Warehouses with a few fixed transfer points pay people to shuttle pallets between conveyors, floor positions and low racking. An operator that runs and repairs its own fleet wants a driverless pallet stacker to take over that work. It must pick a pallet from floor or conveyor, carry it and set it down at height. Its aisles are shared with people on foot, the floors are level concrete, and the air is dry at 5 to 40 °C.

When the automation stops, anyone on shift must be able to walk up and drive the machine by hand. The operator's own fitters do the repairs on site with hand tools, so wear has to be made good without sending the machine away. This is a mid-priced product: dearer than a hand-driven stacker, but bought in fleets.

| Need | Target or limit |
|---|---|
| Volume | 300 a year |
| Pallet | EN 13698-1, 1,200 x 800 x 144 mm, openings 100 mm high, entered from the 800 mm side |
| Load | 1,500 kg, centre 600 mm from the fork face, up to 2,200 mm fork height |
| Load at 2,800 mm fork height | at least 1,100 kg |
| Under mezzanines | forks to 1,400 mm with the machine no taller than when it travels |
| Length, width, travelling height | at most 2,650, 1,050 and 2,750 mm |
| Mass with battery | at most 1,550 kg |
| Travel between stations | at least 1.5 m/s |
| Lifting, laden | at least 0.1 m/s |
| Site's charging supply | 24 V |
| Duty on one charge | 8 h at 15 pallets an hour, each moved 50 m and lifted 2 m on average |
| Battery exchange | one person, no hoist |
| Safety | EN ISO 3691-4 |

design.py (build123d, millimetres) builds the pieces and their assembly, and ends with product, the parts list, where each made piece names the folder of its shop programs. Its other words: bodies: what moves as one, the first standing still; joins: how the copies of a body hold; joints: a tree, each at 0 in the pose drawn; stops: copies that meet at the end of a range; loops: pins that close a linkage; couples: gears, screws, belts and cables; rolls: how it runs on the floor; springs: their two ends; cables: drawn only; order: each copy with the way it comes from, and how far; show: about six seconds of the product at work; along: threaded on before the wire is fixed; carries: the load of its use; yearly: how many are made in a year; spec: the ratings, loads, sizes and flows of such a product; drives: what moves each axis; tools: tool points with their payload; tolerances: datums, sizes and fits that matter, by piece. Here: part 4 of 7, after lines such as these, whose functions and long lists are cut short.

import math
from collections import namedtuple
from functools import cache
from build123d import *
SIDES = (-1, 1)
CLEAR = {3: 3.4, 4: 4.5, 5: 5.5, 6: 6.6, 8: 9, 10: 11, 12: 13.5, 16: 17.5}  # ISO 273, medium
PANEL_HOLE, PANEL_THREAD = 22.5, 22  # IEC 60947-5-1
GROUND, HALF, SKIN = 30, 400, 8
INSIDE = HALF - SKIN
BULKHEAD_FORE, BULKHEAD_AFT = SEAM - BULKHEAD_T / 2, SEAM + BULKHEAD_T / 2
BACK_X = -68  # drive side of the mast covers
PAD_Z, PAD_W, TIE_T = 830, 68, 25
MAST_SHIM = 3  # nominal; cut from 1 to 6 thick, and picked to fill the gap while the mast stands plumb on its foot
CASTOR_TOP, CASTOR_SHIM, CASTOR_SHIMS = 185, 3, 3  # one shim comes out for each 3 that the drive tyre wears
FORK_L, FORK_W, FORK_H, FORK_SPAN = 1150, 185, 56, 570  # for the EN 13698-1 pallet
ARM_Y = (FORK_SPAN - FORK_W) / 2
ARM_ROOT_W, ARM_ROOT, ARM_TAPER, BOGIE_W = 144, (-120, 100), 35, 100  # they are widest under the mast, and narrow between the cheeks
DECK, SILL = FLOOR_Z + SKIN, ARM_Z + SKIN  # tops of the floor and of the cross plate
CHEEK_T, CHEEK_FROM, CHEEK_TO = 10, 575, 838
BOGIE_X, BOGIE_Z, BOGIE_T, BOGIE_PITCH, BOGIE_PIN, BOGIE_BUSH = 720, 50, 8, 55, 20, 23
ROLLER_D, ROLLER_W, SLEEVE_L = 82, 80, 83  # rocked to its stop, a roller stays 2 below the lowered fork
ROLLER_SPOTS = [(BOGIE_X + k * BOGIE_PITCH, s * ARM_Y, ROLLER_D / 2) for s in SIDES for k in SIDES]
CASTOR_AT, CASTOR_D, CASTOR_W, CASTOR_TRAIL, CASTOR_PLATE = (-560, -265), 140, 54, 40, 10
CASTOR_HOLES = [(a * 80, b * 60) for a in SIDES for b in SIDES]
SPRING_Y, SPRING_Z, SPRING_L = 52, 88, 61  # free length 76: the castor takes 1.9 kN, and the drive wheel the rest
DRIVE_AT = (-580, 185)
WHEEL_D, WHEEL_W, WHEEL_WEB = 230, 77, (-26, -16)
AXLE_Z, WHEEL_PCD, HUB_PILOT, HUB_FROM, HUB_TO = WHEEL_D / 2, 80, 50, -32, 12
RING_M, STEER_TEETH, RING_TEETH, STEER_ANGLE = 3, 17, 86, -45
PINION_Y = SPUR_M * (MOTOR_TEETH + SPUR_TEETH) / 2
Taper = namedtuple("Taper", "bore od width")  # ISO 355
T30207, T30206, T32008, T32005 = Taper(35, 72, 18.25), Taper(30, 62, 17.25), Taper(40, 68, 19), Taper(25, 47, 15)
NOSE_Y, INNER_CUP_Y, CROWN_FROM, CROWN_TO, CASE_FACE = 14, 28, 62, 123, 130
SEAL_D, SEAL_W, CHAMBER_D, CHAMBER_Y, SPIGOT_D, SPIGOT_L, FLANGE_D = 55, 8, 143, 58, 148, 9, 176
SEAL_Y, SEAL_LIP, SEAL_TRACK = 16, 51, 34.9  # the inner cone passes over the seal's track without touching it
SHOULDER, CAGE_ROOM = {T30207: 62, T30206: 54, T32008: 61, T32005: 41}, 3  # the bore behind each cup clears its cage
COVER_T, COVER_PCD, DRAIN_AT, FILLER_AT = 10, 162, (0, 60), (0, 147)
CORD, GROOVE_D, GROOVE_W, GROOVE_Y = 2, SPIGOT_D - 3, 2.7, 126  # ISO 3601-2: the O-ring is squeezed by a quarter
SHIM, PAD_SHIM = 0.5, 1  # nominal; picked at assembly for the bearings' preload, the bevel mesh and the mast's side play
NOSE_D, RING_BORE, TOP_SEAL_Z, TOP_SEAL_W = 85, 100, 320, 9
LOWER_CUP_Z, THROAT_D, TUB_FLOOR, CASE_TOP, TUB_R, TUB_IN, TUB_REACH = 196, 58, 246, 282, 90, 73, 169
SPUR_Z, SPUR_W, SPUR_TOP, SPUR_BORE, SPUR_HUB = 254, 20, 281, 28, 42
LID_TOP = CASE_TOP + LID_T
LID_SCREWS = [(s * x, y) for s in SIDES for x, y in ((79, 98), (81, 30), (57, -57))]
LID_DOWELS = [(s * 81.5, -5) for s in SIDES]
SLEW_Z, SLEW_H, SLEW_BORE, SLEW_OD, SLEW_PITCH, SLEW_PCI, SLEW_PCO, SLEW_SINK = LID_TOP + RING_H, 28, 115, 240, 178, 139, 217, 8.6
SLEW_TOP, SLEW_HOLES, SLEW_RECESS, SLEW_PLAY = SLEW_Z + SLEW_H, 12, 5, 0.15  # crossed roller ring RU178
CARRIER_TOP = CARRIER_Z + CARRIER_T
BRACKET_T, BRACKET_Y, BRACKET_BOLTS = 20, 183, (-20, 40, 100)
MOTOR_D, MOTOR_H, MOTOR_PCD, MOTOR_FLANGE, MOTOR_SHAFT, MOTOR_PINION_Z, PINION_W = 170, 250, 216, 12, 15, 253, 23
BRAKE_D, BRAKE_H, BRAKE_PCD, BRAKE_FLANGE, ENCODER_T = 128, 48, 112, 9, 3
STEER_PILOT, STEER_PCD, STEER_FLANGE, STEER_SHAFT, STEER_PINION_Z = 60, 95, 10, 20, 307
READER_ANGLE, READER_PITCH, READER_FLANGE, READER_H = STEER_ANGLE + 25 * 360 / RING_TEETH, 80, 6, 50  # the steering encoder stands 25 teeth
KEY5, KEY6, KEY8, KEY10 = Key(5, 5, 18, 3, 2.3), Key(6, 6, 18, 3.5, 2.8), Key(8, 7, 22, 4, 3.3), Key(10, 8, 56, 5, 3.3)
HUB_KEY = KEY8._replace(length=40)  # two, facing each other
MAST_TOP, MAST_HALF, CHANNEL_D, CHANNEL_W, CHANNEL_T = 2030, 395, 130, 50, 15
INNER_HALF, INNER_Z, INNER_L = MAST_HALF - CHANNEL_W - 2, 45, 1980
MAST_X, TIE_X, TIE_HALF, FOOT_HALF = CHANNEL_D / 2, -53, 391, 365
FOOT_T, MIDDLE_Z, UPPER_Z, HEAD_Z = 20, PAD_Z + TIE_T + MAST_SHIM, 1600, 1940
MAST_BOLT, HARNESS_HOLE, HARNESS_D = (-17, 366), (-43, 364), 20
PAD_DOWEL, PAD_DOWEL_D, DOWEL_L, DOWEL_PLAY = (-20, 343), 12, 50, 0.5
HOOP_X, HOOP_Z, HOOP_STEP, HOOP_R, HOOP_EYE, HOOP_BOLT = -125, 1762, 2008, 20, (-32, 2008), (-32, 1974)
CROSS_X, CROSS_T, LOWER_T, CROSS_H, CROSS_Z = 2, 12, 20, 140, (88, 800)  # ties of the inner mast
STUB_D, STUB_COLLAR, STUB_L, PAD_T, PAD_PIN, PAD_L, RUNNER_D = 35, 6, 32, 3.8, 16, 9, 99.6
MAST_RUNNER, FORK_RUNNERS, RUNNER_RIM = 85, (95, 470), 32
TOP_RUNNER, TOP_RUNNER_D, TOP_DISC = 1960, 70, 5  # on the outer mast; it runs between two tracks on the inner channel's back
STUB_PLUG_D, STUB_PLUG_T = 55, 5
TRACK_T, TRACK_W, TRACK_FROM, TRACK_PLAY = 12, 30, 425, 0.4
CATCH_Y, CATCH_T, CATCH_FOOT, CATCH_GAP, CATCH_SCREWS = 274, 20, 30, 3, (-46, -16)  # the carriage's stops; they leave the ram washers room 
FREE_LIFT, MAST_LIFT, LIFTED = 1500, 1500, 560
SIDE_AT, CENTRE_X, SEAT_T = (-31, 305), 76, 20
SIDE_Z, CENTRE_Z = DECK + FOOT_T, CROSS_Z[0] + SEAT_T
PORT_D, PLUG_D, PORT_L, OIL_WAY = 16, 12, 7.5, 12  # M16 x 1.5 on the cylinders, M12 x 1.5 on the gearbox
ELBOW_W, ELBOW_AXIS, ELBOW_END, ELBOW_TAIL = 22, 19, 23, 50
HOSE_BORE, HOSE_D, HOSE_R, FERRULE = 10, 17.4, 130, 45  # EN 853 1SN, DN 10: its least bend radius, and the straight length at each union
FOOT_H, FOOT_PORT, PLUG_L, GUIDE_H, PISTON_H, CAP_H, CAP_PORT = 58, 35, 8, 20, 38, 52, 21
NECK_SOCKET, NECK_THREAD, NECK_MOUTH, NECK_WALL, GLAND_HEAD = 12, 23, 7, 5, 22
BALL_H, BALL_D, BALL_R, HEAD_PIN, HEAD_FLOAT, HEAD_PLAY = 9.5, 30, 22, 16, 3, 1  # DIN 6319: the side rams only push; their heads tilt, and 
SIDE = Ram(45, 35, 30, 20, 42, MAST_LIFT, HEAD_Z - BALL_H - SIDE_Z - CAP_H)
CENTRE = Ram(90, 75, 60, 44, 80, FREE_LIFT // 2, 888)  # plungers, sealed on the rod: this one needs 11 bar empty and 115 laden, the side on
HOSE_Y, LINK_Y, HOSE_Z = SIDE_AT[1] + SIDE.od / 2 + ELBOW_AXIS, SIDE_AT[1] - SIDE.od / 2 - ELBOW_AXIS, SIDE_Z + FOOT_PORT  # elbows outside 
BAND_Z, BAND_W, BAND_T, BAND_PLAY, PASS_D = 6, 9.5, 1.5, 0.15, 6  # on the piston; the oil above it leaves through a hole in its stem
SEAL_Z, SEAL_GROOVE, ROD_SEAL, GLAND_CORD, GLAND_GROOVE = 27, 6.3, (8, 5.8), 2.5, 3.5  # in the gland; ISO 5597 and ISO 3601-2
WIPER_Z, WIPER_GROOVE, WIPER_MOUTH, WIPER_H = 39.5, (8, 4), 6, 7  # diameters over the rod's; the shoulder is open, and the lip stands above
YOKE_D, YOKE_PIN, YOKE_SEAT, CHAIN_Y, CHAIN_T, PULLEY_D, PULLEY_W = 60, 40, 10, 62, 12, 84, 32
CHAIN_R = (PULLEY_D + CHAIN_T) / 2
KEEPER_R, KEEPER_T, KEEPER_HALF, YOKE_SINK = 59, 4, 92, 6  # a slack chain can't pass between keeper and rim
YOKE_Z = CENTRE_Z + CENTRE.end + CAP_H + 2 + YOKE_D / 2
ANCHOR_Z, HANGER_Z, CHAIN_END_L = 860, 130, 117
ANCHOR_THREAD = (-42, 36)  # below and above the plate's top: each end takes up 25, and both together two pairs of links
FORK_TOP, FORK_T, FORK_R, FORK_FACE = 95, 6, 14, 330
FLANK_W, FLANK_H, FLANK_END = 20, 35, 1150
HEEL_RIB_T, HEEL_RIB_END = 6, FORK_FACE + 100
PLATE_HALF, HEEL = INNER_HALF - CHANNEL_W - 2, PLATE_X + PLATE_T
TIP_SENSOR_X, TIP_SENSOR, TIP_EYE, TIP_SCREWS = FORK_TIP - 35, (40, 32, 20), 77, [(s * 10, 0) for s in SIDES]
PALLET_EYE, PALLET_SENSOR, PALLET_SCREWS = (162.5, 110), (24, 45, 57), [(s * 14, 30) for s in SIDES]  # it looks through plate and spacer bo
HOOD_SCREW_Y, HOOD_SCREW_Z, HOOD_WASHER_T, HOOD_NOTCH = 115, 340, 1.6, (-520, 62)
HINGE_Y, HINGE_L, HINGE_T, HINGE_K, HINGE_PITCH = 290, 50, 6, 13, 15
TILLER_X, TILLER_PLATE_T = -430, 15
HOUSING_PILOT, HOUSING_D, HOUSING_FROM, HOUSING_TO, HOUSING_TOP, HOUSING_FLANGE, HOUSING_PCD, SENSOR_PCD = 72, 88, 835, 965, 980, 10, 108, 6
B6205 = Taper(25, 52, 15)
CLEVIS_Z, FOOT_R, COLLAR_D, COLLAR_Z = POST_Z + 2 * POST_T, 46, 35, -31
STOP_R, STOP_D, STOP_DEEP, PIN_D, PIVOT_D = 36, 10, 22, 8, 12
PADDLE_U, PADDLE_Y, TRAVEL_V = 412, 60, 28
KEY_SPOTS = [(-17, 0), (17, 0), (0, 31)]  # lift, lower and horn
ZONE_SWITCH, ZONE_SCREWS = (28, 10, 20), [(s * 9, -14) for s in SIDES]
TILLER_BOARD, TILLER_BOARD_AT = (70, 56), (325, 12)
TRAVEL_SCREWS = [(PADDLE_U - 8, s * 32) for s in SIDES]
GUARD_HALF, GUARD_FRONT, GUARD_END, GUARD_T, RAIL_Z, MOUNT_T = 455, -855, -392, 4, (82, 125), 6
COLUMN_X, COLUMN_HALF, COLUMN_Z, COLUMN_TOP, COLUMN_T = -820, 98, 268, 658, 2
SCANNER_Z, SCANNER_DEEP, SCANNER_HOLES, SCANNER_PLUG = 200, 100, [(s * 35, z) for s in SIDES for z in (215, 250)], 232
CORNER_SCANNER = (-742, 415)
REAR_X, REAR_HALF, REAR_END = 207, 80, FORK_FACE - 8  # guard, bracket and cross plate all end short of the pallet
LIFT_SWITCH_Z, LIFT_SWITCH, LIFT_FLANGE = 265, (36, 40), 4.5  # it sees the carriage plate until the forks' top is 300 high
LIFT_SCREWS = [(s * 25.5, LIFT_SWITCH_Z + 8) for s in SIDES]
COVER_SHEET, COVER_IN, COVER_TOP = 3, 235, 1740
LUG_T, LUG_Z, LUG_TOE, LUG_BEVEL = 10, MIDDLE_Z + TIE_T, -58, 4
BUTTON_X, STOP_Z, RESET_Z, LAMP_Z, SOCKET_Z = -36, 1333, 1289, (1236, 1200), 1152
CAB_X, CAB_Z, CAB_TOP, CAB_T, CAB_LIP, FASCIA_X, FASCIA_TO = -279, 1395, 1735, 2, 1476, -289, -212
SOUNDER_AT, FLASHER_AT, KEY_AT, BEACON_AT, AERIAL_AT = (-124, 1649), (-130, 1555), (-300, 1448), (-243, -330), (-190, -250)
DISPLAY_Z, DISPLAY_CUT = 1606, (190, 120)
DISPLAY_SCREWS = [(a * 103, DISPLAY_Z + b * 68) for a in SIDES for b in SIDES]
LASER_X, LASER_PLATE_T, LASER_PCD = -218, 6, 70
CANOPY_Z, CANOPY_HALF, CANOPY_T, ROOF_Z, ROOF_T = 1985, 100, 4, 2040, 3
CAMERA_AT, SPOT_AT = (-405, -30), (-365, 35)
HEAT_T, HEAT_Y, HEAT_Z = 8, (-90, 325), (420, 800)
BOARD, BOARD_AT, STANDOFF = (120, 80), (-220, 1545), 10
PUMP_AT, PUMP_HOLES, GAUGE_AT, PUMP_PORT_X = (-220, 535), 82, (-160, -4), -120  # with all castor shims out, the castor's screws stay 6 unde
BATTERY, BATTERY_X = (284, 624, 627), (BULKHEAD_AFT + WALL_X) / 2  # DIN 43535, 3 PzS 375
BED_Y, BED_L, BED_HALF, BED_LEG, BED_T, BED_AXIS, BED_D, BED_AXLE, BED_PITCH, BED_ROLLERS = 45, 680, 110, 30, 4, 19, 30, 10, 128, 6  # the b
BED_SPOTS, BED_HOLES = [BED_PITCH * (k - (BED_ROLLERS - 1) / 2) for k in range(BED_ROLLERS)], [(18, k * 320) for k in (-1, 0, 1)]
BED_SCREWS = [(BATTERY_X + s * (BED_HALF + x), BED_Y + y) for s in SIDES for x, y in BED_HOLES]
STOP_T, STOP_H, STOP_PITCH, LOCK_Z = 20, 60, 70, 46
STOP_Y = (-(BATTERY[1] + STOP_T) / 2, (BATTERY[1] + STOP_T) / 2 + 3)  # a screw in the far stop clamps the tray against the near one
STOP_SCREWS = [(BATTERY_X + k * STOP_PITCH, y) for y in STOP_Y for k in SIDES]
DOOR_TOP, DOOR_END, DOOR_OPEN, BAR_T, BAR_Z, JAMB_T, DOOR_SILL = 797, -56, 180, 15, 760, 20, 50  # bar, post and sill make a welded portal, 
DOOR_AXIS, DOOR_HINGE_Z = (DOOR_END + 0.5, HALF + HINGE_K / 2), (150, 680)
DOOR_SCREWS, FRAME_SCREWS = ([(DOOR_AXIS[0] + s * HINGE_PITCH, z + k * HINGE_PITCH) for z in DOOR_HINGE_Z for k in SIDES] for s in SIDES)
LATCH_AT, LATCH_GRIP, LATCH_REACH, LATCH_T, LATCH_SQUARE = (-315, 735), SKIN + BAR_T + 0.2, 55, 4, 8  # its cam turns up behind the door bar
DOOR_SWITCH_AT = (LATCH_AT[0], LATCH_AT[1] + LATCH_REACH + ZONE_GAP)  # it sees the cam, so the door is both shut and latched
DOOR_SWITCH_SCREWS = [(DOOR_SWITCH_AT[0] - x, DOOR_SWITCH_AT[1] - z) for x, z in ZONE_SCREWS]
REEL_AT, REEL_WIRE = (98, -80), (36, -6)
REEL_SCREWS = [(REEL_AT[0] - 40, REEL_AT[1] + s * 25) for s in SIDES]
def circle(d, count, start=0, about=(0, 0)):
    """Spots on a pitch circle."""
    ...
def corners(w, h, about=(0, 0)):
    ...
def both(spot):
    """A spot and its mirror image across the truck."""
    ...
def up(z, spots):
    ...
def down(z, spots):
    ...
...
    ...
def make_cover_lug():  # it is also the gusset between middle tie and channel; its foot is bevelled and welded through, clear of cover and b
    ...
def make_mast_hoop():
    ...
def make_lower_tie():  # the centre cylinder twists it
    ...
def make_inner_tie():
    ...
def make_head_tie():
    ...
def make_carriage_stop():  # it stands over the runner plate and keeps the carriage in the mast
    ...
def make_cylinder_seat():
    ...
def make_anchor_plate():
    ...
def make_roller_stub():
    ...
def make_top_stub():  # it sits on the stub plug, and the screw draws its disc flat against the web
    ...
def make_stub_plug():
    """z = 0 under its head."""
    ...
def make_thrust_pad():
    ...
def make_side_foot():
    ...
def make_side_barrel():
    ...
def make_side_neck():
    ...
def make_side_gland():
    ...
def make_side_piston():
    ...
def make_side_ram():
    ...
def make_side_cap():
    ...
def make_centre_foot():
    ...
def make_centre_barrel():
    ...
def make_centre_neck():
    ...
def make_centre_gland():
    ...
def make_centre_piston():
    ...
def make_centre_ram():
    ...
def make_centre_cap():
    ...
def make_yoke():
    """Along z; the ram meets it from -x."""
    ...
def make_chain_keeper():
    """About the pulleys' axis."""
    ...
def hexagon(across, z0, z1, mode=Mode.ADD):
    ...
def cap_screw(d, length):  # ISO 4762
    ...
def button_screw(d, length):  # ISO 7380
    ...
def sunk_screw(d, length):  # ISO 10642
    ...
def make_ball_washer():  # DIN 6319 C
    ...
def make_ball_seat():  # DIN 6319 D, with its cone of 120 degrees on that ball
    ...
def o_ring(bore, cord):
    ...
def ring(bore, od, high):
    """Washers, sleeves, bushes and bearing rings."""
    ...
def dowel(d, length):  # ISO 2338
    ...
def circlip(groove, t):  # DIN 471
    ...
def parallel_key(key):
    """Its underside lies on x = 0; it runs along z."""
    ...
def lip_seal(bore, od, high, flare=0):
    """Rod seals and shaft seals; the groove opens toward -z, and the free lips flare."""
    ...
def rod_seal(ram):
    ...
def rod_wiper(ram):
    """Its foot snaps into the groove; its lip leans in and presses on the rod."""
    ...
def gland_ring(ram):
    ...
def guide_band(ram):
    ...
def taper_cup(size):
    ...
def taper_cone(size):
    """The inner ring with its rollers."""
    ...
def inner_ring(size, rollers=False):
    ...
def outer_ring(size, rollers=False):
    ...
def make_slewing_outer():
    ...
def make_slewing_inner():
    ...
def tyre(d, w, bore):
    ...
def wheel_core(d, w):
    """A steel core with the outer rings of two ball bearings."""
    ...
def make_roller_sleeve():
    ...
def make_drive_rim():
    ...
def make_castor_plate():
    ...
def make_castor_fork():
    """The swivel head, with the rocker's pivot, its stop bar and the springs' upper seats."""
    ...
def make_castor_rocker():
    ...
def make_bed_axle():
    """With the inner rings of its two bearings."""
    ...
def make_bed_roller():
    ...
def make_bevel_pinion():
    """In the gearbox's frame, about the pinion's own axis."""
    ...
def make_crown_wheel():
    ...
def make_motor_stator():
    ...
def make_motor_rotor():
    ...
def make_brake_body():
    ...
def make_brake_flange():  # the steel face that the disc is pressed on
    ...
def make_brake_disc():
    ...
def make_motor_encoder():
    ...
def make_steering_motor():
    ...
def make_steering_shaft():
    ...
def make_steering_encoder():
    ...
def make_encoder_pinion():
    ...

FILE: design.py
@cache
def elbow(end):
    """Its stud points to -z, its hose end to +x."""
    with BuildPart() as fitting:
        half, axis = ELBOW_W / 2, [(0, ELBOW_AXIS)]
        boss(PORT_D, up(-PORT_L, ORIGIN), PORT_L + 3)
        slab(level(2), ELBOW_AXIS + half - 2, *rect(-half, half, -half, half, 2))
        boss(ELBOW_W - 2, aft(half - 2, axis), end - half + 2)
        drill(HOSE_BORE + 1, down(-PORT_L, ORIGIN), PORT_L + ELBOW_AXIS + 6)
        drill(HOSE_BORE + 0.5, aft(end, axis), end)
    return fitting.part


@cache
def port_plug(d):
    with BuildPart() as plug:
        turn((0, -PORT_L), (d, -PORT_L, 1), (d, 3, 0.5), (0, 3))
        hexagon(d / 2, -2, 3, Mode.SUBTRACT)
    return plug.part


@cache
def make_chain_end():
    """Anchor bolt, pointing down, with the first links of the leaf chain."""
    with BuildPart() as end:
        tip, shoulder = ANCHOR_THREAD
        turn((0, tip), (12, tip, 1), (12, shoulder), (19, shoulder, 1), (19, shoulder + 22, 3), (0, shoulder + 22))
        pins, lacing = [CHAIN_END_L - CHAIN_T / 2 - 12.7 * k for k in range(6)], (((-8.4, 2), (-2, 4), (6.4, 2)), ((-6.2, 4), (2.2, 4)))  # ISO 4347, LH0844
        for k, z in enumerate(pins[:-1]):
            for y, t in lacing[k % 2]:
                with BuildSketch(flank(y + t)):
                    with Locations((0, z - 12.7 / 2)):
                        SlotOverall(12.7 + CHAIN_T, CHAIN_T, rotation=90)
                extrude(amount=t)
        boss(5, out(-9.8, [(0, z) for z in pins], 1), 19.6)
    return end.part


def strut_eye(x, way):
    boss(14, up(-3, [(x, 0)]), 6)
    slab(level(-3), 6, *rect(x, x + way * 17, -4.5, 4.5))
    drill(PIN_D + 0.1, up(3, [(x, 0)]), 6)


@cache
def make_gas_tube():
    with BuildPart() as strut:
        strut_eye(0, 1)
        turn((0, 16), (15, 16, 2), (15, 86, 1), (6.1, 86), (6.1, 22), (0, 22), at=Rot(0, 90, 0))
    return strut.part


@cache
def make_gas_rod():
    with BuildPart() as rod:
        strut_eye(0, -1)
        boss(6, fore(-16, ORIGIN), 65)
    return rod.part


def hinge_leaf(y0, y1, pin):
    """The hinge's axis is y; the leaf points to -x, with its underside a barrel's radius below the axis."""
    r = HINGE_K / 2
    with BuildPart() as leaf:
        slab(level(-r), HINGE_T, *rect(-25, -r - 0.3, -HINGE_L / 2, HINGE_L / 2, 2))
        slab(level(-r), HINGE_T, *rect(-r - 1, 0, y0, y1))
        boss(HINGE_K, out(y0, ORIGIN, 1), y1 - y0)
        boss(6 if pin else 6.05, out(0.5 - HINGE_L / 2, ORIGIN, 1), HINGE_L - 1, Mode.ADD if pin else Mode.SUBTRACT)
        screws = up(HINGE_T - r, both((-HINGE_PITCH, HINGE_PITCH)))
        drill(CLEAR[5], screws, HINGE_T)
        sink(5, screws)
    return leaf.part


@cache
def make_fixed_leaf():
    return hinge_leaf(-HINGE_L / 2, -0.1, True)


@cache
def make_lid_leaf():
    return hinge_leaf(-HINGE_L / 2, -0.1, False)


@cache
def make_latch_housing():
    """z = 0 on the door's outside."""
    with BuildPart() as housing:
        turn((12.1, -18), (PANEL_THREAD, -18, 1), (PANEL_THREAD, 0), (28, 0), (28, 5, 1.5), (12.1, 5))
    return housing.part


@cache
def make_latch_handle():
    with BuildPart() as handle:
        end = 0.3 - LATCH_GRIP - LATCH_T
        turn((0, -LATCH_GRIP), (16, -LATCH_GRIP), (16, -18.1), (12, -18.1), (12, 5.1), (20, 5.1), (20, 12, 2), (0, 12))
        slab(wall(-4), 8, *rect(-25, 25, 10, 26, 5))
        slab(level(end), LATCH_T, *rect(-LATCH_SQUARE / 2, LATCH_SQUARE / 2, -LATCH_SQUARE / 2, LATCH_SQUARE / 2, 1))
        drill(6, down(end, ORIGIN), 9)
    return handle.part


@cache
def make_latch_cam():
    """It points to -y."""
    with BuildPart() as cam:
        with BuildSketch():
            with Locations((0, (19 / 2 - LATCH_REACH) / 2)):
                SlotOverall(LATCH_REACH + 19 / 2, 19, rotation=90)
            RectangleRounded(LATCH_SQUARE + 0.1, LATCH_SQUARE + 0.1, 1, mode=Mode.SUBTRACT)
        extrude(amount=LATCH_T)
    return cam.part


# ---- Bought units: electrics

@cache
def make_battery_tray():
    with BuildPart() as tray:
        a, b, h = BATTERY[0] / 2, BATTERY[1] / 2, BATTERY[2]
        slab(Plane.XY, h, *rect(-a, a, -b, b, 6))
        cut(level(4), h, *rect(4 - a, a - 4, 4 - b, b - 4))
        slab(level(440), 16, *folded(12, 10, (56, b), (56, b + 50), (-56, b + 50), (-56, b)))  # pulling handle
        drill(25, flanks(b, [(0, h - 25)]), 4)  # lifting eyes
    return tray.part


@cache
def make_battery_cells():
    a, b, top = BATTERY[0] / 2 - 4, BATTERY[1] / 2 - 4, BATTERY[2] - 45
    with BuildPart() as cells:
        slab(level(4), top - 14, *rect(-a, a, -b, b))
        spots = [(i * a / 2, (k - 2.5) * b / 3) for i in SIDES for k in range(6)]
        with BuildSketch(level(top - 10)):
            with Locations(*spots):
                RectangleRounded(a - 4, b / 3 - 4, 5)
        extrude(amount=10)
        boss(34, up(top, spots), 22)  # filler caps
        with BuildSketch(level(top)):  # cell links
            with Locations(*[(i * (a / 2 + 42 * (-1) ** k), (k - 2) * b / 3) for i in SIDES for k in range(5)]):
                SlotOverall(b / 3 + 22, 22, rotation=90)
        extrude(amount=18)
    return cells.part


@cache
def wall_box(unit, hole, studs=0):
    """A boxed unit on a base plate, with its power studs and signal plugs."""
    a, b = unit.w / 2, unit.h / 2
    with BuildPart() as box:
        slab(Plane.XY, 4, *rect(-a, a, -b, b, 4))
        slab(level(4), unit.deep - 16, *rect(14 - a, a - 14, 3 - b, b - 3, 6))
        slab(level(unit.deep - 12), 12, *rect(20 - a, min(60 - a, -4), -9, 9, 3))
        if studs:
            boss(16, up(unit.deep - 12, [(a - 28, (k - (studs - 1) / 2) * (unit.h - 10) / studs) for k in range(studs)]), 12)
        drill(hole, up(4, corners(unit.w - 14, unit.h - 14)), 4)
    return box.part


@cache
def make_disconnect_switch():
    with BuildPart() as switch:
        turn((0, -62), (40, -62, 2), (40, 0), (40, 14, 2), (16, 14), (16, 52), (34, 54), (36, 93, 6), (0, 93))
        slab(Plane.XY, 4, *rect(-39, 39, -22, 22, 8))
        drill(CLEAR[5], up(4, circle(62, 2)), 4)
    return switch.part


@cache
def make_battery_plug():
    with BuildPart() as plug:
        slab(Plane.XY, 34, *rect(-30, 30, -55, 55, 5))
        slab(level(6), 22, *rect(-26, 26, 55, 95, 5))
        drill(CLEAR[6], up(34, both((0, 25))), 34)
    return plug.part


def panel_neck(length):
    boss(PANEL_THREAD, up(-16, ORIGIN), 16)
    boss(19, up(-length, ORIGIN), length - 16)


@cache
def round_device(d, high, length=34):
    """A button, lamp or sensor for one panel hole."""
    with BuildPart() as device:
        turn((0, 0), (d, 0), (d, high, min(high, d / 2) / 3), (0, high))
        panel_neck(length)
    return device.part


@cache
def square_device(w, h, high, r=4, length=24):
    with BuildPart() as device:
        slab(Plane.XY, high, *rect(-w / 2, w / 2, -h / 2, h / 2, r))
        fillet(device.faces().sort_by(Axis.Z)[-1].edges(), 0.8 * min(r, high))
        panel_neck(length)
    return device.part


@cache
def make_sounder():
    body = square_device(86, 82, 10)
    with BuildPart() as sounder:
        add(body)
        for k in range(-3, 4):
            cut(level(7), 3, *rect(-32, 32, 9 * k - 2, 9 * k + 2))
    return sounder.part


@cache
def lens(d, z, high, stem=0):
    """The coloured head of a lamp or button."""
    with BuildPart() as head:
        boss(d, up(z + stem, ORIGIN), high)
        fillet(head.faces().sort_by(Axis.Z)[-1].edges(), 0.6 * min(high, d / 2))
        if stem:
            boss(20, up(z, ORIGIN), stem)
    return head.part


@cache
def stalk(d, high):
    with BuildPart() as rod:
        turn((0, 0), (30, 0), (30, 10, 3), (d, 14), (d, high), (0, high))
        panel_neck(20)
    return rod.part


@cache
def make_panel_nut():
    with BuildPart() as ring_nut:
        slab(Plane.XY, 5, *circle(29, 12))
        drill(PANEL_THREAD, up(5, ORIGIN), 5)
    return ring_nut.part


@cache
def make_display():
    """z = 0 on the panel's front."""
    with BuildPart() as display:
        slab(Plane.XY, 8, *rect(-112, 112, -77, 77, 8))
        cut(level(7), 1, *rect(-80, 80, -50, 50, 2))
        slab(level(-35), 35, *rect(-93, 93, -58, 58, 4))
        drill(4, down(0, [(y, z - DISPLAY_Z) for y, z in DISPLAY_SCREWS]), 7)
    return display.part


@cache
def make_scanner_body():
    """It hangs head down; its back lies on x = 0."""
    with BuildPart() as body:
        slab(level(SCANNER_Z), 103, *rect(0, SCANNER_DEEP, -51, 51, 6))
        fillet(body.faces().sort_by(Axis.Z)[-1].edges(), 4)
        drill(5, fore(0, SCANNER_HOLES), 10)
    return body.part


@cache
def make_scanner_window():
    with BuildPart() as window:
        turn((0, SCANNER_Z), (66, SCANNER_Z), (56, SCANNER_Z - 44, 4), (0, SCANNER_Z - 44), at=Pos(SCANNER_DEEP / 2, 0, 0))
    return window.part


@cache
def make_corner_scanner():
    with BuildPart() as body:
        slab(Plane.XY, 53, *rect(-24, 24, -24, 24, 4))
        drill(4, down(0, [(k * 18, k * 18) for k in SIDES]), 10)
    return body.part


@cache
def make_corner_window():
    with BuildPart() as window:
        turn((0, 0), (30, 0), (30, -10), (26, -42, 3), (0, -42))
    return window.part


@cache
def make_navigation_laser():
    with BuildPart() as laser:
        turn((0, 0), (112, 0), (112, 24, 4), (96, 34), (84, 62), (80, 92), (88, 128), (90, 159, 6), (0, 159))
        boss(16, aft(50, [(0, 14)]), 12)
        drill(6, down(0, circle(LASER_PCD, 3, 180)), 12)
    return laser.part


@cache
def make_roof_spacer():
    with BuildPart() as spacer:
        hexagon(10, 0, ROOF_Z - CANOPY_Z)
        boss(6, up(-8, ORIGIN), 8)
        drill(6, up(ROOF_Z - CANOPY_Z, ORIGIN), 12)
    return spacer.part


@cache
def make_tip_sensor():
    """z = 0 under the nose's top."""
    with BuildPart() as sensor:
        a, b, h = TIP_SENSOR[0] / 2, TIP_SENSOR[1] / 2, TIP_SENSOR[2]
        slab(level(-h), h, *rect(-a, a, -b, b, 3))
        boss(10, aft(a, [(0, TIP_EYE - FORK_TOP + FORK_T)]), 4)
        drill(5, up(0, TIP_SCREWS), 12)
    return sensor.part


@cache
def make_pallet_sensor():
    """The origin lies in its lens, on the carriage plate."""
    with BuildPart() as sensor:
        deep, w, h = PALLET_SENSOR
        slab(wall(-deep), deep, *rect(-w / 2, w / 2, -12, h - 12, 3))
        boss(10, aft(0, ORIGIN), 2)
        drill(CLEAR[4], aft(0, PALLET_SCREWS), deep)
    return sensor.part


@cache
def make_limit_switch():
    with BuildPart() as switch:
        slab(level(-40), 40, *rect(-20, 20, -15, 40, 3))
        drill(10, up(0, ORIGIN), 16)
    return switch.part


@cache
def make_zone_switch():
    """It senses upward; y = 0 on the clevis's cheek."""
    with BuildPart() as switch:
        w, t, h = ZONE_SWITCH
        slab(flank(0), t, *rect(-w / 2, w / 2, -h, 0, 2))
        drill(3, out(0, ZONE_SCREWS, 1), 8)
    return switch.part


@cache
def make_door_switch():
    """It senses downward; y = 0 on the door bar."""
    with BuildPart() as switch:
        w, t, h = ZONE_SWITCH
        slab(flank(0), t, *rect(-w / 2, w / 2, 0, h, 2))
        drill(CLEAR[3], out(0, [(x, -z) for x, z in ZONE_SCREWS], 1), t)
    return switch.part


@cache
def make_lift_switch():
    """It senses toward -x; x = 0 on the rear bracket."""
    with BuildPart() as switch:
        deep, w = LIFT_SWITCH
        slab(wall(-deep), deep, *rect(-w / 2, w / 2, -w / 2, w / 2, 3))
        slab(wall(-LIFT_FLANGE), LIFT_FLANGE, *rect(-30, 30, -2, 18, 3))
        drill(CLEAR[4], aft(0, [(y, z - LIFT_SWITCH_Z) for y, z in LIFT_SCREWS]), LIFT_FLANGE)
    return switch.part


@cache
def make_wire_encoder():
    with BuildPart() as reel:
        slab(Plane.XY, 4, *rect(-48, 42, -33, 33, 4))
        slab(level(4), 42, *rect(-28, 42, -33, 33, 10))
        boss(10, up(46, [REEL_WIRE]), 3)
        drill(CLEAR[5], up(4, [(x - REEL_AT[0], y - REEL_AT[1]) for x, y in REEL_SCREWS]), 4)
    return reel.part


@cache
def make_angle_sensor():
    """z = 0 under the tiller housing."""
    with BuildPart() as sensor:
        turn((34.1, -7), (74, -7), (74, -26, 2), (34.1, -26), (34.1, -20), (40.1, -17), (34.1, -14))
        boss(9, up(-7, circle(SENSOR_PCD, 2, 90)), 7)
        drill(CLEAR[4], up(0, circle(SENSOR_PCD, 2, 90)), 26)
    return sensor.part


@cache
def make_angle_rotor():
    with BuildPart() as rotor:
        turn((B6205.bore, -7), (34, -7), (34, -14), (40, -17), (34, -20), (34, -26.5), (COLLAR_D, -26.5), (COLLAR_D, -36), (B6205.bore, -36))
        drill(4, fore(-COLLAR_D / 2, [(0, COLLAR_Z)]), 8)
    return rotor.part


@cache
def make_travel_switch():
    """About its shaft, in the tiller's frame."""
    with BuildPart() as switch:
        slab(level(-25), 50, *rect(-13, 11, -22, 8, 4))
        slab(level(-25), 50, *rect(-13, -3, 0, TRAVEL_V))
        slab(flank(TRAVEL_V), 2.5, *rect(-13, -3, -37, 37, 3))
        drill(8.05, up(25, ORIGIN), 50)
        drill(3.2, out(TRAVEL_V, [(u - PADDLE_U, w) for u, w in TRAVEL_SCREWS]), 3)
    return switch.part


@cache
def make_travel_paddles():
    with BuildPart() as paddles:
        boss(8, up(-PADDLE_Y, ORIGIN), 2 * PADDLE_Y)
        for s in SIDES:
            slab(level(s * (PADDLE_Y + 11) - 12), 24, (-22, -16, 12), (6, -44, 7), (24, -8, 14), (24, 22, 16), (-14, 22, 16))
            boss(12, up(s * 26.05 - 1, ORIGIN), 2)
    return paddles.part


# ---- Places

def on(frame, places):
    return [frame * at for at in places]


def lift(places, z):
    """The same places, moved out of their faces by z."""
    return [at * Pos(0, 0, z) for at in places]


def behind(places, t):
    """The same places on the back of a wall of thickness t."""
    return [at * Pos(0, 0, -t) * Rot(180, 0, 0) for at in places]


def pair(y, x=0, z=0):
    return [Pos(x, s * y, z) for s in SIDES]


def uprights(half, z):
    return [Pos(MAST_X, -half, z), Pos(MAST_X, half, z) * Rot(0, 0, 180)]


def handed(z, t):
    """A flat piece for the far side, and before it the same one turned over for the near side."""
    return [Pos(0, 0, z + t) * Rot(180, 0, 0), Pos(0, 0, z)]


HERE = Location()
WHEEL = DRIVE * AXLE
BEVEL = DRIVE * Pos(0, PINION_Y, 0)
ROTOR = DRIVE * Rot(0, 0, -90)
STEERER = DRIVE * Pos(*STEER_AT, 0)
STEER_SHAFT_AT = STEERER * Rot(0, 0, STEER_ANGLE)
READER = DRIVE * Pos(*READER_AT, 0) * Rot(0, 0, READER_ANGLE)
BRAKE = Pos(0, 0, CARRIER_TOP + MOTOR_H + BRAKE_FLANGE)
CASTOR = Pos(*CASTOR_AT, 0)
CASTOR_AXLE = CASTOR * Pos(CASTOR_TRAIL, 0, CASTOR_D / 2) * Rot(90, 0, 0)
CASTOR_SPRINGS = on(CASTOR, up(SPRING_Z, both((CASTOR_TRAIL, SPRING_Y))))
BED = [Pos(BATTERY_X, BED_Y + y, DECK + BED_AXIS) * Rot(0, 90, 0) for y in BED_SPOTS]
ROLLERS = [Pos(spot) * Rot(90, 0, 0) for spot in ROLLER_SPOTS]
BOGIE_SIDES = [(s, k) for s in SIDES for k in SIDES]
BOGIE_Y = (SLEEVE_L + BOGIE_T) / 2
RUNNER, SMALL_RUNNER = (Taper(STUB_D, d, STUB_L - STUB_COLLAR) for d in (RUNNER_D, TOP_RUNNER_D))
STUBS = flanks(INNER_HALF, [(MAST_X, MAST_RUNNER)]) + flanks(PLATE_HALF, [(MAST_X, z + LIFTED) for z in FORK_RUNNERS])
STUB_PLUGS = flanks(MAST_HALF, [(MAST_X, TOP_RUNNER)])
TOP_STUBS = behind(STUB_PLUGS, CHANNEL_T)
TRACK_X = (TOP_RUNNER_D + TRACK_PLAY + TRACK_T) / 2
SIDE_RAMS = [Pos(SIDE_AT[0], s * SIDE_AT[1], SIDE_Z) * Rot(0, 0, 90 * s) for s in SIDES]  # the ports look outward and inward
SIDE_CAPS = [at * Pos(0, 0, SIDE.end) * Rot(0, 0, 180) for at in SIDE_RAMS]
RAM_HEADS, CAP_MOUTH = up(HEAD_Z - BALL_H, both(SIDE_AT)), (SIDE_AT[0], SIDE_AT[1] - SIDE.rod / 2 + 1, SIDE_Z + SIDE.end + CAP_PORT)
CENTRE_RAM = Pos(CENTRE_X, 0, CENTRE_Z) * Rot(0, 0, 90)
RISEN = CENTRE_RAM * Pos(0, 0, LIFTED / 2)

CENTRE_CAP = RISEN * Pos(0, 0, CENTRE.end) * Rot(0, 0, 90)
PULLEY_Z = YOKE_Z + LIFTED / 2
YOKE = Location(Plane((CENTRE_X, 0, PULLEY_Z), (0, 0, 1), (0, 1, 0)))
PULLEYS = flanks(CHAIN_Y, [(CENTRE_X, PULLEY_Z)])
CHAIN_ENDS = pair(CHAIN_Y, CENTRE_X - CHAIN_R, ANCHOR_Z + SEAT_T) + pair(CHAIN_Y, CENTRE_X + CHAIN_R, HANGER_Z + TIE_T + LIFTED)
FLANK_Y = FORK_W / 2 - FORK_T - FLANK_W / 2
HEEL_RIB_Y = FLANK_Y - (FLANK_W - HEEL_RIB_T) / 2
PIVOT_AXIS = Pos(TILLER_X, 0, 0)
STRUT = Rot(90, 0, 0) * Rot(0, 0, math.degrees(math.atan2(STRUT_FOOT[1] - STRUT_HEAD[1], STRUT_FOOT[0] - STRUT_HEAD[0])))
HINGES = [Pos(HINGE_AXIS[0], s * HINGE_Y, HINGE_AXIS[1]) for s in SIDES]
DOOR_HINGES = [Pos(*DOOR_AXIS, z) * Rot(-90, 0, 0) for z in DOOR_HINGE_Z]
LATCH = out(HALF, [LATCH_AT])[0]
PUMP = Pos(BULKHEAD_FORE, *PUMP_AT)
GAUGE = PUMP * fore(GAUGE_AT[0], [(GAUGE_AT[1], 0)])[0]
LASER_STUDS = circle(LASER_PCD, 3, 180, (LASER_X, 0))
HEAT_FACE, CAB_BACK, BOX_FACE = BULKHEAD_FORE - HEAT_T, BACK_X - CAB_T, BACK_X - STANDOFF
FRONT_SCANNER, REAR_SCANNER = Pos(COLUMN_X, 0, 0) * Rot(0, 0, 180), Pos(REAR_X, 0, 0)
CORNERS = up(RAIL_Z[0] + SKIN, both(CORNER_SCANNER))
STOPS, RESETS, SOCKETS = (flanks(MAST_HALF, [(BUTTON_X, z)]) for z in (STOP_Z, RESET_Z, SOCKET_Z))
LAMPS = flanks(MAST_HALF, [(BUTTON_X, z) for z in LAMP_Z])
SOUNDERS, FLASHERS = flanks(MAST_HALF, [SOUNDER_AT]), flanks(MAST_HALF, [FLASHER_AT])
SELECTOR, BEACON, AERIAL = fore(CAB_X, [KEY_AT]) + up(CAB_TOP, [BEACON_AT, AERIAL_AT])
CANOPY_DEVICES = down(CANOPY_Z - CANOPY_T, [CAMERA_AT, SPOT_AT])
BELLY, KEYS = TILLER * NOSE_FLAT, on(TILLER * KEY_FLAT, up(0, KEY_SPOTS))
TILLER_PCB = TILLER * out(TILLER_BOARD_AT[1], [(TILLER_BOARD_AT[0], 0)], -1)[0]
BEACON_ROD, GLAND_RING_Z, ROD_SEAL_Z = 195, NECK_THREAD - NECK_MOUTH + GLAND_GROOVE / 2, SEAL_Z + (SEAL_GROOVE - ROD_SEAL[1]) / 2

if __name__ == "__main__":
    assembly = Compound(children=[
        HERE * make_floor(),  # Floor-1
        *[at * make_support_arm() for at in pair(ARM_Y)],  # Support arm
        *[Pos(0, s * ARM_Y + k * (BOGIE_W + CHEEK_T) / 2, 0) * make_arm_cheek() for s, k in BOGIE_SIDES],  # Arm cheek
        HERE * make_cross_plate(),  # Cross plate-1
        HERE * make_bulkhead(),  # Bulkhead-1
        HERE * make_back_wall(),  # Back wall-1
        Pos(0, SKIN / 2 - HALF, 0) * make_side_panel(),  # Side panel-1
        Pos(0, HALF - SKIN / 2, 0) * make_door_frame(),  # Door frame-1
        HERE * make_door_bar(),  # Door bar-1
        HERE * make_door_post(),  # Door post-1
        HERE * make_door_sill(),  # Door sill-1
        Pos(0, HALF - SKIN / 2, 0) * make_battery_door(),  # Battery door-1
        *[at * Rot(0, 0, 180) * make_fixed_leaf() for at in DOOR_HINGES],  # Frame leaf
        *[at * make_lid_leaf() for at in DOOR_HINGES],  # Door leaf
        *[at * sunk_screw(5, 12) for at in out(HALF + HINGE_T, DOOR_SCREWS)],  # Door screw
        *[at * sunk_screw(5, 12) for at in out(HALF + HINGE_T, FRAME_SCREWS)],  # Frame screw
        LATCH * make_latch_housing(),  # Latch housing-1
        LATCH * make_latch_handle(),  # Latch handle-1
        behind([LATCH], SKIN)[0] * make_panel_nut(),  # Latch nut-1
        LATCH * Pos(0, 0, -LATCH_GRIP - LATCH_T) * make_latch_cam(),  # Latch cam-1
        behind([LATCH], LATCH_GRIP + LATCH_T)[0] * cap_screw(6, 8),  # Latch screw-1
        Pos(DOOR_SWITCH_AT[0], INSIDE - BAR_T, DOOR_SWITCH_AT[1]) * make_door_switch(),  # Door switch-1
        *[at * cap_screw(3, 16) for at in out(INSIDE - BAR_T - ZONE_SWITCH[1], DOOR_SWITCH_SCREWS, -1)],  # Door switch screw
        HERE * make_skirt(),  # Skirt-1
        *[Pos(BATTERY_X, y, DECK) * make_battery_stop() for y in STOP_Y],  # Battery stop
        *[at * cap_screw(8, 70) for at in up(DECK + STOP_H, STOP_SCREWS)],  # Stop screw
        out(BATTERY[1] / 2 + 30, [(BATTERY_X, DECK + LOCK_Z)])[0] * cap_screw(10, 30),  # Battery lock screw-1
        *[Pos(BATTERY_X, BED_Y, DECK) * Rot(0, 0, a) * Pos(BED_HALF, 0, 0) * make_bed_rail() for a in (180, 0)],  # Bed rail
        *[at * make_bed_axle() for at in BED],  # Bed axle
        *[at * make_bed_roller() for at in BED],  # Bed roller
        *[at * cap_screw(6, 10) for at in up(DECK + BED_T, BED_SCREWS)],  # Bed screw
        *[at * make_mast_pad() for at in handed(PAD_Z, TIE_T)],  # Mast pad
        *[at * make_mast_shim() for at in handed(PAD_Z + TIE_T, MAST_SHIM)],  # Mast shim
        *[Pos(0, DRIVE_AT[1] + s * BRACKET_Y, 0) * make_drive_bracket() for s in SIDES],  # Drive bracket
        HERE * make_castor_shelf(),  # Castor shelf-1
        HERE * make_tiller_plate(),  # Tiller plate-1
        *[at * make_hood_lug() for at in pair(HOOD_SCREW_Y)],  # Hood lug
        HERE * make_switch_plate(),  # Switch plate-1

        *[Pos(BOGIE_X, s * ARM_Y + k * BOGIE_Y, 0) * make_bogie_plate() for s, k in BOGIE_SIDES],  # Bogie plate
        *[Pos(BOGIE_X, s * ARM_Y + k * BOGIE_Y + BOGIE_T / 2, BOGIE_Z) * Rot(90, 0, 0) * ring(BOGIE_PIN, BOGIE_BUSH, BOGIE_T) for s, k in BOGIE_SIDES],  # Bogie bush
        *[at * Rot(90, 0, 0) * make_bogie_pin() for at in pair(ARM_Y, BOGIE_X, BOGIE_Z)],  # Bogie pin
        *[out(s * ARM_Y + k * (BOGIE_W / 2 + CHEEK_T + 0.35), [(BOGIE_X, BOGIE_Z)], k)[0] * circlip(19, 1.2) for s, k in BOGIE_SIDES],  # Bogie circlip
        *[Pos(BOGIE_X, s * ARM_Y + k * (BOGIE_W - BOGIE_T) / 2, 0) * make_bogie_stop() for s, k in BOGIE_SIDES],  # Bogie stop
        *[at * make_roller_axle() for at in ROLLERS],  # Roller axle
        *[at * make_roller_sleeve() for at in ROLLERS],  # Roller sleeve
        *[at * wheel_core(63, ROLLER_W) for at in ROLLERS],  # Roller core
        *[at * tyre(ROLLER_D, ROLLER_W, 63) for at in ROLLERS],  # Roller tyre
        CASTOR * make_castor_plate(),  # Castor plate-1
        CASTOR * make_castor_fork(),  # Castor fork-1
        CASTOR * make_castor_rocker(),  # Castor rocker-1
        *[at * ring(21, 32, SPRING_L) for at in CASTOR_SPRINGS],  # Castor spring
        CASTOR_AXLE * wheel_core(112, CASTOR_W),  # Castor core-1
        CASTOR_AXLE * tyre(CASTOR_D, CASTOR_W, 112),  # Castor tyre-1
        *[CASTOR * Pos(0, 0, CASTOR_TOP + k * CASTOR_SHIM) * make_castor_shim() for k in range(CASTOR_SHIMS)],  # Castor shim
        *[at * cap_screw(10, 30) for at in on(CASTOR, down(CASTOR_TOP - CASTOR_PLATE, CASTOR_HOLES))],  # Castor screw

        DRIVE * make_gearbox_case(),  # Gearbox case-1
        WHEEL * Pos(0, 0, SEAL_Y + SEAL_W) * Rot(180, 0, 0) * lip_seal(SEAL_TRACK, SEAL_D, SEAL_W),  # Shaft seal-1
        WHEEL * Pos(0, 0, INNER_CUP_Y - SHIM) * ring(SHOULDER[T30207], T30207.od - 0.2, SHIM),  # Inner wheel shim-1
        WHEEL * Pos(0, 0, INNER_CUP_Y) * taper_cup(T30207),  # Inner wheel cup-1
        WHEEL * Pos(0, 0, INNER_CUP_Y) * taper_cone(T30207),  # Inner wheel cone-1
        WHEEL * make_wheel_shaft(),  # Wheel shaft-1
        WHEEL * Pos(17.5 - KEY10.shaft, 0, (CROWN_FROM + CROWN_TO) / 2) * parallel_key(KEY10),  # Crown key-1
        WHEEL * make_crown_wheel(),  # Crown wheel-1
        WHEEL * down(CROWN_TO + T30206.width, ORIGIN)[0] * taper_cone(T30206),  # Outer wheel cone-1
        WHEEL * down(CROWN_TO + T30206.width, ORIGIN)[0] * taper_cup(T30206),  # Outer wheel cup-1
        WHEEL * Pos(0, 0, CROWN_TO + T30206.width) * ring(SHOULDER[T30206], T30206.od - 0.2, SHIM),  # Outer wheel shim-1
        WHEEL * make_gearbox_cover(),  # Gearbox cover-1
        WHEEL * Pos(0, 0, GROOVE_Y) * o_ring(GROOVE_D, CORD),  # Cover seal-1
        WHEEL * Pos(*DRAIN_AT, CASE_FACE + COVER_T - 3) * port_plug(PLUG_D),  # Drain plug-1
        *[at * cap_screw(6, 20) for at in on(WHEEL, up(CASE_FACE + COVER_T, circle(COVER_PCD, 8, 22.5)))],  # Cover screw
        *[WHEEL * Rot(0, 0, a) * Pos(15 - HUB_KEY.shaft, 0, (HUB_FROM + HUB_TO) / 2) * parallel_key(HUB_KEY) for a in (0, 180)],  # Hub key
        WHEEL * make_wheel_hub(),  # Wheel hub-1
        WHEEL * down(HUB_FROM, ORIGIN)[0] * ring(10.5, 40, 4),  # Hub washer-1
        WHEEL * down(HUB_FROM - 4, ORIGIN)[0] * cap_screw(10, 20),  # Hub screw-1
        WHEEL * make_drive_rim(),  # Drive rim-1
        WHEEL * tyre(WHEEL_D, WHEEL_W, 190),  # Drive tyre-1
        *[at * cap_screw(10, 25) for at in on(WHEEL, down(WHEEL_WEB[0], circle(WHEEL_PCD, 5)))],  # Wheel bolt
        BEVEL * Pos(0, 0, LOWER_CUP_Z - SHIM) * ring(SHOULDER[T32008], T32008.od - 0.2, SHIM),  # Lower pinion shim-1
        BEVEL * Pos(0, 0, LOWER_CUP_Z) * taper_cup(T32008),  # Lower pinion cup-1
        BEVEL * Pos(0, 0, LOWER_CUP_Z) * taper_cone(T32008),  # Lower pinion cone-1
        BEVEL * make_bevel_pinion(),  # Bevel pinion-1
        BEVEL * Pos(SPUR_BORE / 2 - KEY8.shaft, 0, (SPUR_Z + SPUR_TOP) / 2) * parallel_key(KEY8),  # Spur key-1
        BEVEL * Pos(0, 0, SPUR_Z) * make_spur_wheel(),  # Spur wheel-1
        BEVEL * down(SPUR_TOP + T32005.width, ORIGIN)[0] * taper_cone(T32005),  # Upper pinion cone-1
        BEVEL * down(SPUR_TOP + T32005.width, ORIGIN)[0] * taper_cup(T32005),  # Upper pinion cup-1
        BEVEL * Pos(0, 0, SPUR_TOP + T32005.width) * ring(SHOULDER[T32005], T32005.od - 0.2, SHIM),  # Upper pinion shim-1
        DRIVE * make_gearbox_lid(),  # Gearbox lid-1
        *[at * dowel(8, 24) for at in on(DRIVE, up(CASE_TOP - 12, LID_DOWELS))],  # Lid dowel
        *[at * cap_screw(8, 25) for at in on(DRIVE, up(LID_TOP - SLEW_SINK, LID_SCREWS))],  # Lid screw
        DRIVE * Pos(*FILLER_AT, LID_TOP - 3) * port_plug(PLUG_D),  # Oil plug-1
        DRIVE * Pos(0, 0, LID_TOP) * Rot(0, 0, STEER_ANGLE) * make_ring_gear(),  # Ring gear-1
        DRIVE * Pos(0, 0, TOP_SEAL_Z) * lip_seal(NOSE_D, RING_BORE, TOP_SEAL_W),  # Top seal-1
        DRIVE * Pos(0, 0, SLEW_Z) * make_slewing_inner(),  # Slewing inner ring-1
        DRIVE * Pos(0, 0, SLEW_Z) * make_slewing_outer(),  # Slewing outer ring-1
        *[at * cap_screw(8, 60) for at in on(DRIVE, up(SLEW_TOP - SLEW_SINK, RING_SCREWS))],  # Ring screw
        *[at * cap_screw(8, 35) for at in on(DRIVE, down(SLEW_Z + SLEW_SINK, OUTER_HOLES))],  # Slewing screw
        DRIVE * make_drive_carrier(),  # Drive carrier-1
        *[at * cap_screw(10, 40) for at in on(DRIVE, up(CARRIER_TOP, CARRIER_BOLTS))],  # Carrier bolt
        DRIVE * make_motor_stator(),  # Traction stator-1
        ROTOR * make_motor_rotor(),  # Traction rotor-1
        *[at * cap_screw(8, 30) for at in on(DRIVE, up(CARRIER_TOP + MOTOR_FLANGE, circle(MOTOR_PCD, 4)))],  # Motor screw
        ROTOR * Pos(MOTOR_SHAFT / 2 - KEY5.shaft, 0, MOTOR_PINION_Z + PINION_W / 2) * parallel_key(KEY5),  # Motor key-1
        ROTOR * Pos(0, 0, MOTOR_PINION_Z) * make_motor_pinion(),  # Motor pinion-1
        ROTOR * Pos(0, 0, MOTOR_PINION_Z - 1) * circlip(14.3, 1),  # Motor circlip-1
        ROTOR * BRAKE * Pos(10 - KEY6.shaft, 0, 11) * parallel_key(KEY6),  # Brake key-1
        ROTOR * BRAKE * make_brake_disc(),  # Brake disc-1
        DRIVE * BRAKE * make_brake_flange(),  # Brake flange-1
        DRIVE * BRAKE * make_brake_body(),  # Brake body-1
        DRIVE * BRAKE * Pos(0, 0, BRAKE_H) * make_motor_encoder(),  # Motor encoder-1
        *[at * cap_screw(6, 70) for at in on(DRIVE * BRAKE, up(BRAKE_H + ENCODER_T, circle(BRAKE_PCD, 3)))],  # Brake screw
        STEERER * make_steering_motor(),  # Steering motor-1
        STEER_SHAFT_AT * make_steering_shaft(),  # Steering shaft-1
        STEER_SHAFT_AT * Pos(STEER_SHAFT / 2 - KEY6.shaft, 0, STEER_PINION_Z + PINION_W / 2) * parallel_key(KEY6),  # Steering key-1
        STEER_SHAFT_AT * Pos(0, 0, STEER_PINION_Z) * make_steering_pinion(),  # Steering pinion-1
        STEER_SHAFT_AT * Pos(0, 0, STEER_PINION_Z - 1.2) * circlip(19, 1.2),  # Steering circlip-1
        *[at * cap_screw(6, 25) for at in on(STEERER, up(CARRIER_TOP + STEER_FLANGE, circle(STEER_PCD, 4)))],  # Steering screw
        READER * make_steering_encoder(),  # Steering encoder-1
        READER * make_encoder_pinion(),  # Encoder pinion-1
        *[at * cap_screw(6, 20) for at in on(DRIVE, up(CARRIER_TOP + READER_FLANGE, READER_SCREWS))],  # Steering encoder screw

        *[at * make_outer_channel() for at in uprights(MAST_HALF, GROUND)],  # Outer channel
        HERE * make_foot_tie(),  # Foot tie-1
        HERE * make_middle_tie(),  # Middle tie-1
        HERE * make_upper_tie(),  # Upper tie-1
        HERE * make_mast_hoop(),  # Mast hoop-1
        *[at * make_cover_lug() for at in pair(MAST_HALF - COVER_SHEET - LUG_T / 2)],  # Cover lug
        *[at * cap_screw(16, 50) for at in up(SIDE_Z, MAST_FEET) + up(MIDDLE_Z + TIE_T, both(MAST_BOLT))],  # Mast bolt
        *[at * dowel(PAD_DOWEL_D, DOWEL_L) for at in up(MIDDLE_Z + TIE_T - DOWEL_L, both(PAD_DOWEL))],  # Pad dowel
        *[Location(Plane((HOOP_BOLT[0], s * (MAST_HALF - SKIN), HOOP_BOLT[1]), (s, 0, 0), (0, s, 0))) * make_limit_switch() for s in SIDES],  # Limit switch
        *[at * button_screw(10, 20) for at in flanks(MAST_HALF, [HOOP_BOLT])],  # Limit screw
        *[at * make_inner_channel() for at in uprights(INNER_HALF, INNER_Z)],  # Inner channel
        *[Pos(MAST_X + k * TRACK_X, s * (INNER_HALF + TRACK_W / 2), 0) * make_mast_track() for s, k in BOGIE_SIDES],  # Mast track
        HERE * make_lower_tie(),  # Lower tie-1
        HERE * make_inner_tie(),  # Inner tie-1
        HERE * make_head_tie(),  # Head tie-1
        *[at * make_carriage_stop() for at in pair(CATCH_Y)],  # Carriage stop
        *[at * cap_screw(10, 50) for at in up(HEAD_Z + TIE_T + CATCH_FOOT, [(x, s * CATCH_Y) for s in SIDES for x in CATCH_SCREWS])],  # Carriage stop screw
        HERE * make_cylinder_seat(),  # Cylinder seat-1
        HERE * make_anchor_plate(),  # Anchor plate-1
        *[at * make_roller_stub() for at in STUBS],  # Roller stub
        *[at * inner_ring(RUNNER, True) for at in lift(STUBS, STUB_COLLAR)],  # Runner inner ring
        *[at * outer_ring(RUNNER, True) for at in lift(STUBS, STUB_COLLAR)],  # Runner
        *[at * make_top_stub() for at in TOP_STUBS],  # Top stub
        *[at * make_stub_plug() for at in STUB_PLUGS],  # Stub plug
        *[at * sunk_screw(12, 40) for at in lift(STUB_PLUGS, STUB_PLUG_T)],  # Top stub screw
        *[at * inner_ring(SMALL_RUNNER, True) for at in lift(TOP_STUBS, STUB_COLLAR)],  # Top runner inner ring
        *[at * outer_ring(SMALL_RUNNER, True) for at in lift(TOP_STUBS, STUB_COLLAR)],  # Top runner
        *[at * ring(17, 40, PAD_SHIM) for at in lift(STUBS + TOP_STUBS, STUB_L)],  # Pad shim
        *[at * make_thrust_pad() for at in lift(STUBS + TOP_STUBS, STUB_L + PAD_SHIM)],  # Thrust pad

        *[at * make_side_foot() for at in SIDE_RAMS],  # Side foot
        *[at * make_side_barrel() for at in SIDE_RAMS],  # Side barrel
        *[at * make_side_neck() for at in lift(SIDE_RAMS, gland_z(SIDE))],  # Side neck
        *[at * make_side_gland() for at in lift(SIDE_RAMS, gland_z(SIDE))],  # Side gland
        *[at * rod_wiper(SIDE) for at in lift(SIDE_RAMS, gland_z(SIDE) + WIPER_Z)],  # Side wiper
        *[at * rod_seal(SIDE) for at in lift(SIDE_RAMS, gland_z(SIDE) + ROD_SEAL_Z)],  # Side rod seal
        *[at * gland_ring(SIDE) for at in lift(SIDE_RAMS, gland_z(SIDE) + GLAND_RING_Z)],  # Side gland seal
        *[at * make_side_piston() for at in lift(SIDE_RAMS, FOOT_H + PLUG_L)],  # Side piston

        *[at * guide_band(SIDE) for at in lift(SIDE_RAMS, FOOT_H + PLUG_L + BAND_Z + 0.1)],  # Side guide band
        *[at * make_side_ram() for at in SIDE_RAMS],  # Side ram
        *[at * make_side_cap() for at in SIDE_CAPS],  # Side cap
        CENTRE_RAM * make_centre_foot(),  # Centre foot-1
        CENTRE_RAM * make_centre_barrel(),  # Centre barrel-1
        CENTRE_RAM * Pos(0, 0, gland_z(CENTRE)) * make_centre_neck(),  # Centre neck-1
        CENTRE_RAM * Pos(0, 0, gland_z(CENTRE)) * make_centre_gland(),  # Centre gland-1
        CENTRE_RAM * Pos(0, 0, gland_z(CENTRE) + WIPER_Z) * rod_wiper(CENTRE),  # Centre wiper-1
        CENTRE_RAM * Pos(0, 0, gland_z(CENTRE) + ROD_SEAL_Z) * rod_seal(CENTRE),  # Centre rod seal-1
        CENTRE_RAM * Pos(0, 0, gland_z(CENTRE) + GLAND_RING_Z) * gland_ring(CENTRE),  # Centre gland seal-1
        RISEN * Pos(0, 0, FOOT_H + PLUG_L) * make_centre_piston(),  # Centre piston-1
        RISEN * Pos(0, 0, FOOT_H + PLUG_L + BAND_Z + 0.1) * guide_band(CENTRE),  # Centre guide band-1
        RISEN * make_centre_ram(),  # Centre ram-1
        CENTRE_CAP * make_centre_cap(),  # Centre cap-1
        *[at * sunk_screw(10, 30) for at in down(DECK, both(SIDE_AT)) + down(CROSS_Z[0], [(CENTRE_X, 0)])],  # Foot screw
        *[at * make_ball_washer() for at in RAM_HEADS],  # Ball washer
        *[at * make_ball_seat() for at in RAM_HEADS],  # Ball seat
        *[at * ring(8.4, BALL_D + 4, 3) for at in lift(RAM_HEADS, BALL_H + TIE_T + HEAD_PLAY)],  # Ram washer
        *[at * cap_screw(8, 16) for at in lift(RAM_HEADS, BALL_H + TIE_T + HEAD_PLAY + 3)],  # Ram screw
        *[Location(Plane((SIDE_AT[0], s * (SIDE_AT[1] - SIDE.od / 2), HOSE_Z), (0, 0, 1), (0, -s, 0))) * elbow(ELBOW_END) for s in SIDES],  # Elbow
        Location(Plane(CAP_MOUTH, (0, 0, -1), (0, -1, 0))) * elbow(ELBOW_END),  # Elbow-3
        Location(Plane((CENTRE_X, CENTRE.od / 2, CENTRE_Z + FOOT_PORT), (0, 0, 1), (0, 1, 0))) * elbow(ELBOW_END),  # Elbow-4
        Location(Plane((SIDE_AT[0], -SIDE_AT[1] - SIDE.od / 2, HOSE_Z), (-1, 0, 0), (0, -1, 0))) * elbow(ELBOW_TAIL),  # Long elbow-1
        out(SIDE_AT[1] + SIDE.od / 2, [(SIDE_AT[0], HOSE_Z)])[0] * port_plug(PORT_D),  # Foot plug-1
        *[at * aft(ram.rod / 2 - 1, [(0, CAP_PORT)])[0] * port_plug(PORT_D) for at, ram in ((SIDE_CAPS[0], SIDE), (CENTRE_CAP, CENTRE))],  # Bleed plug
        YOKE * make_yoke(),  # Yoke-1
        Pos(CENTRE_X, 0, PULLEY_Z + YOKE_D / 2 - YOKE_SINK) * ring(13, 19, KEEPER_R - YOKE_D / 2 + YOKE_SINK),  # Keeper spacer-1
        Pos(CENTRE_X, 0, PULLEY_Z) * make_chain_keeper(),  # Chain keeper-1
        Pos(CENTRE_X, 0, PULLEY_Z + KEEPER_R + KEEPER_T) * cap_screw(12, 100),  # Yoke screw-1
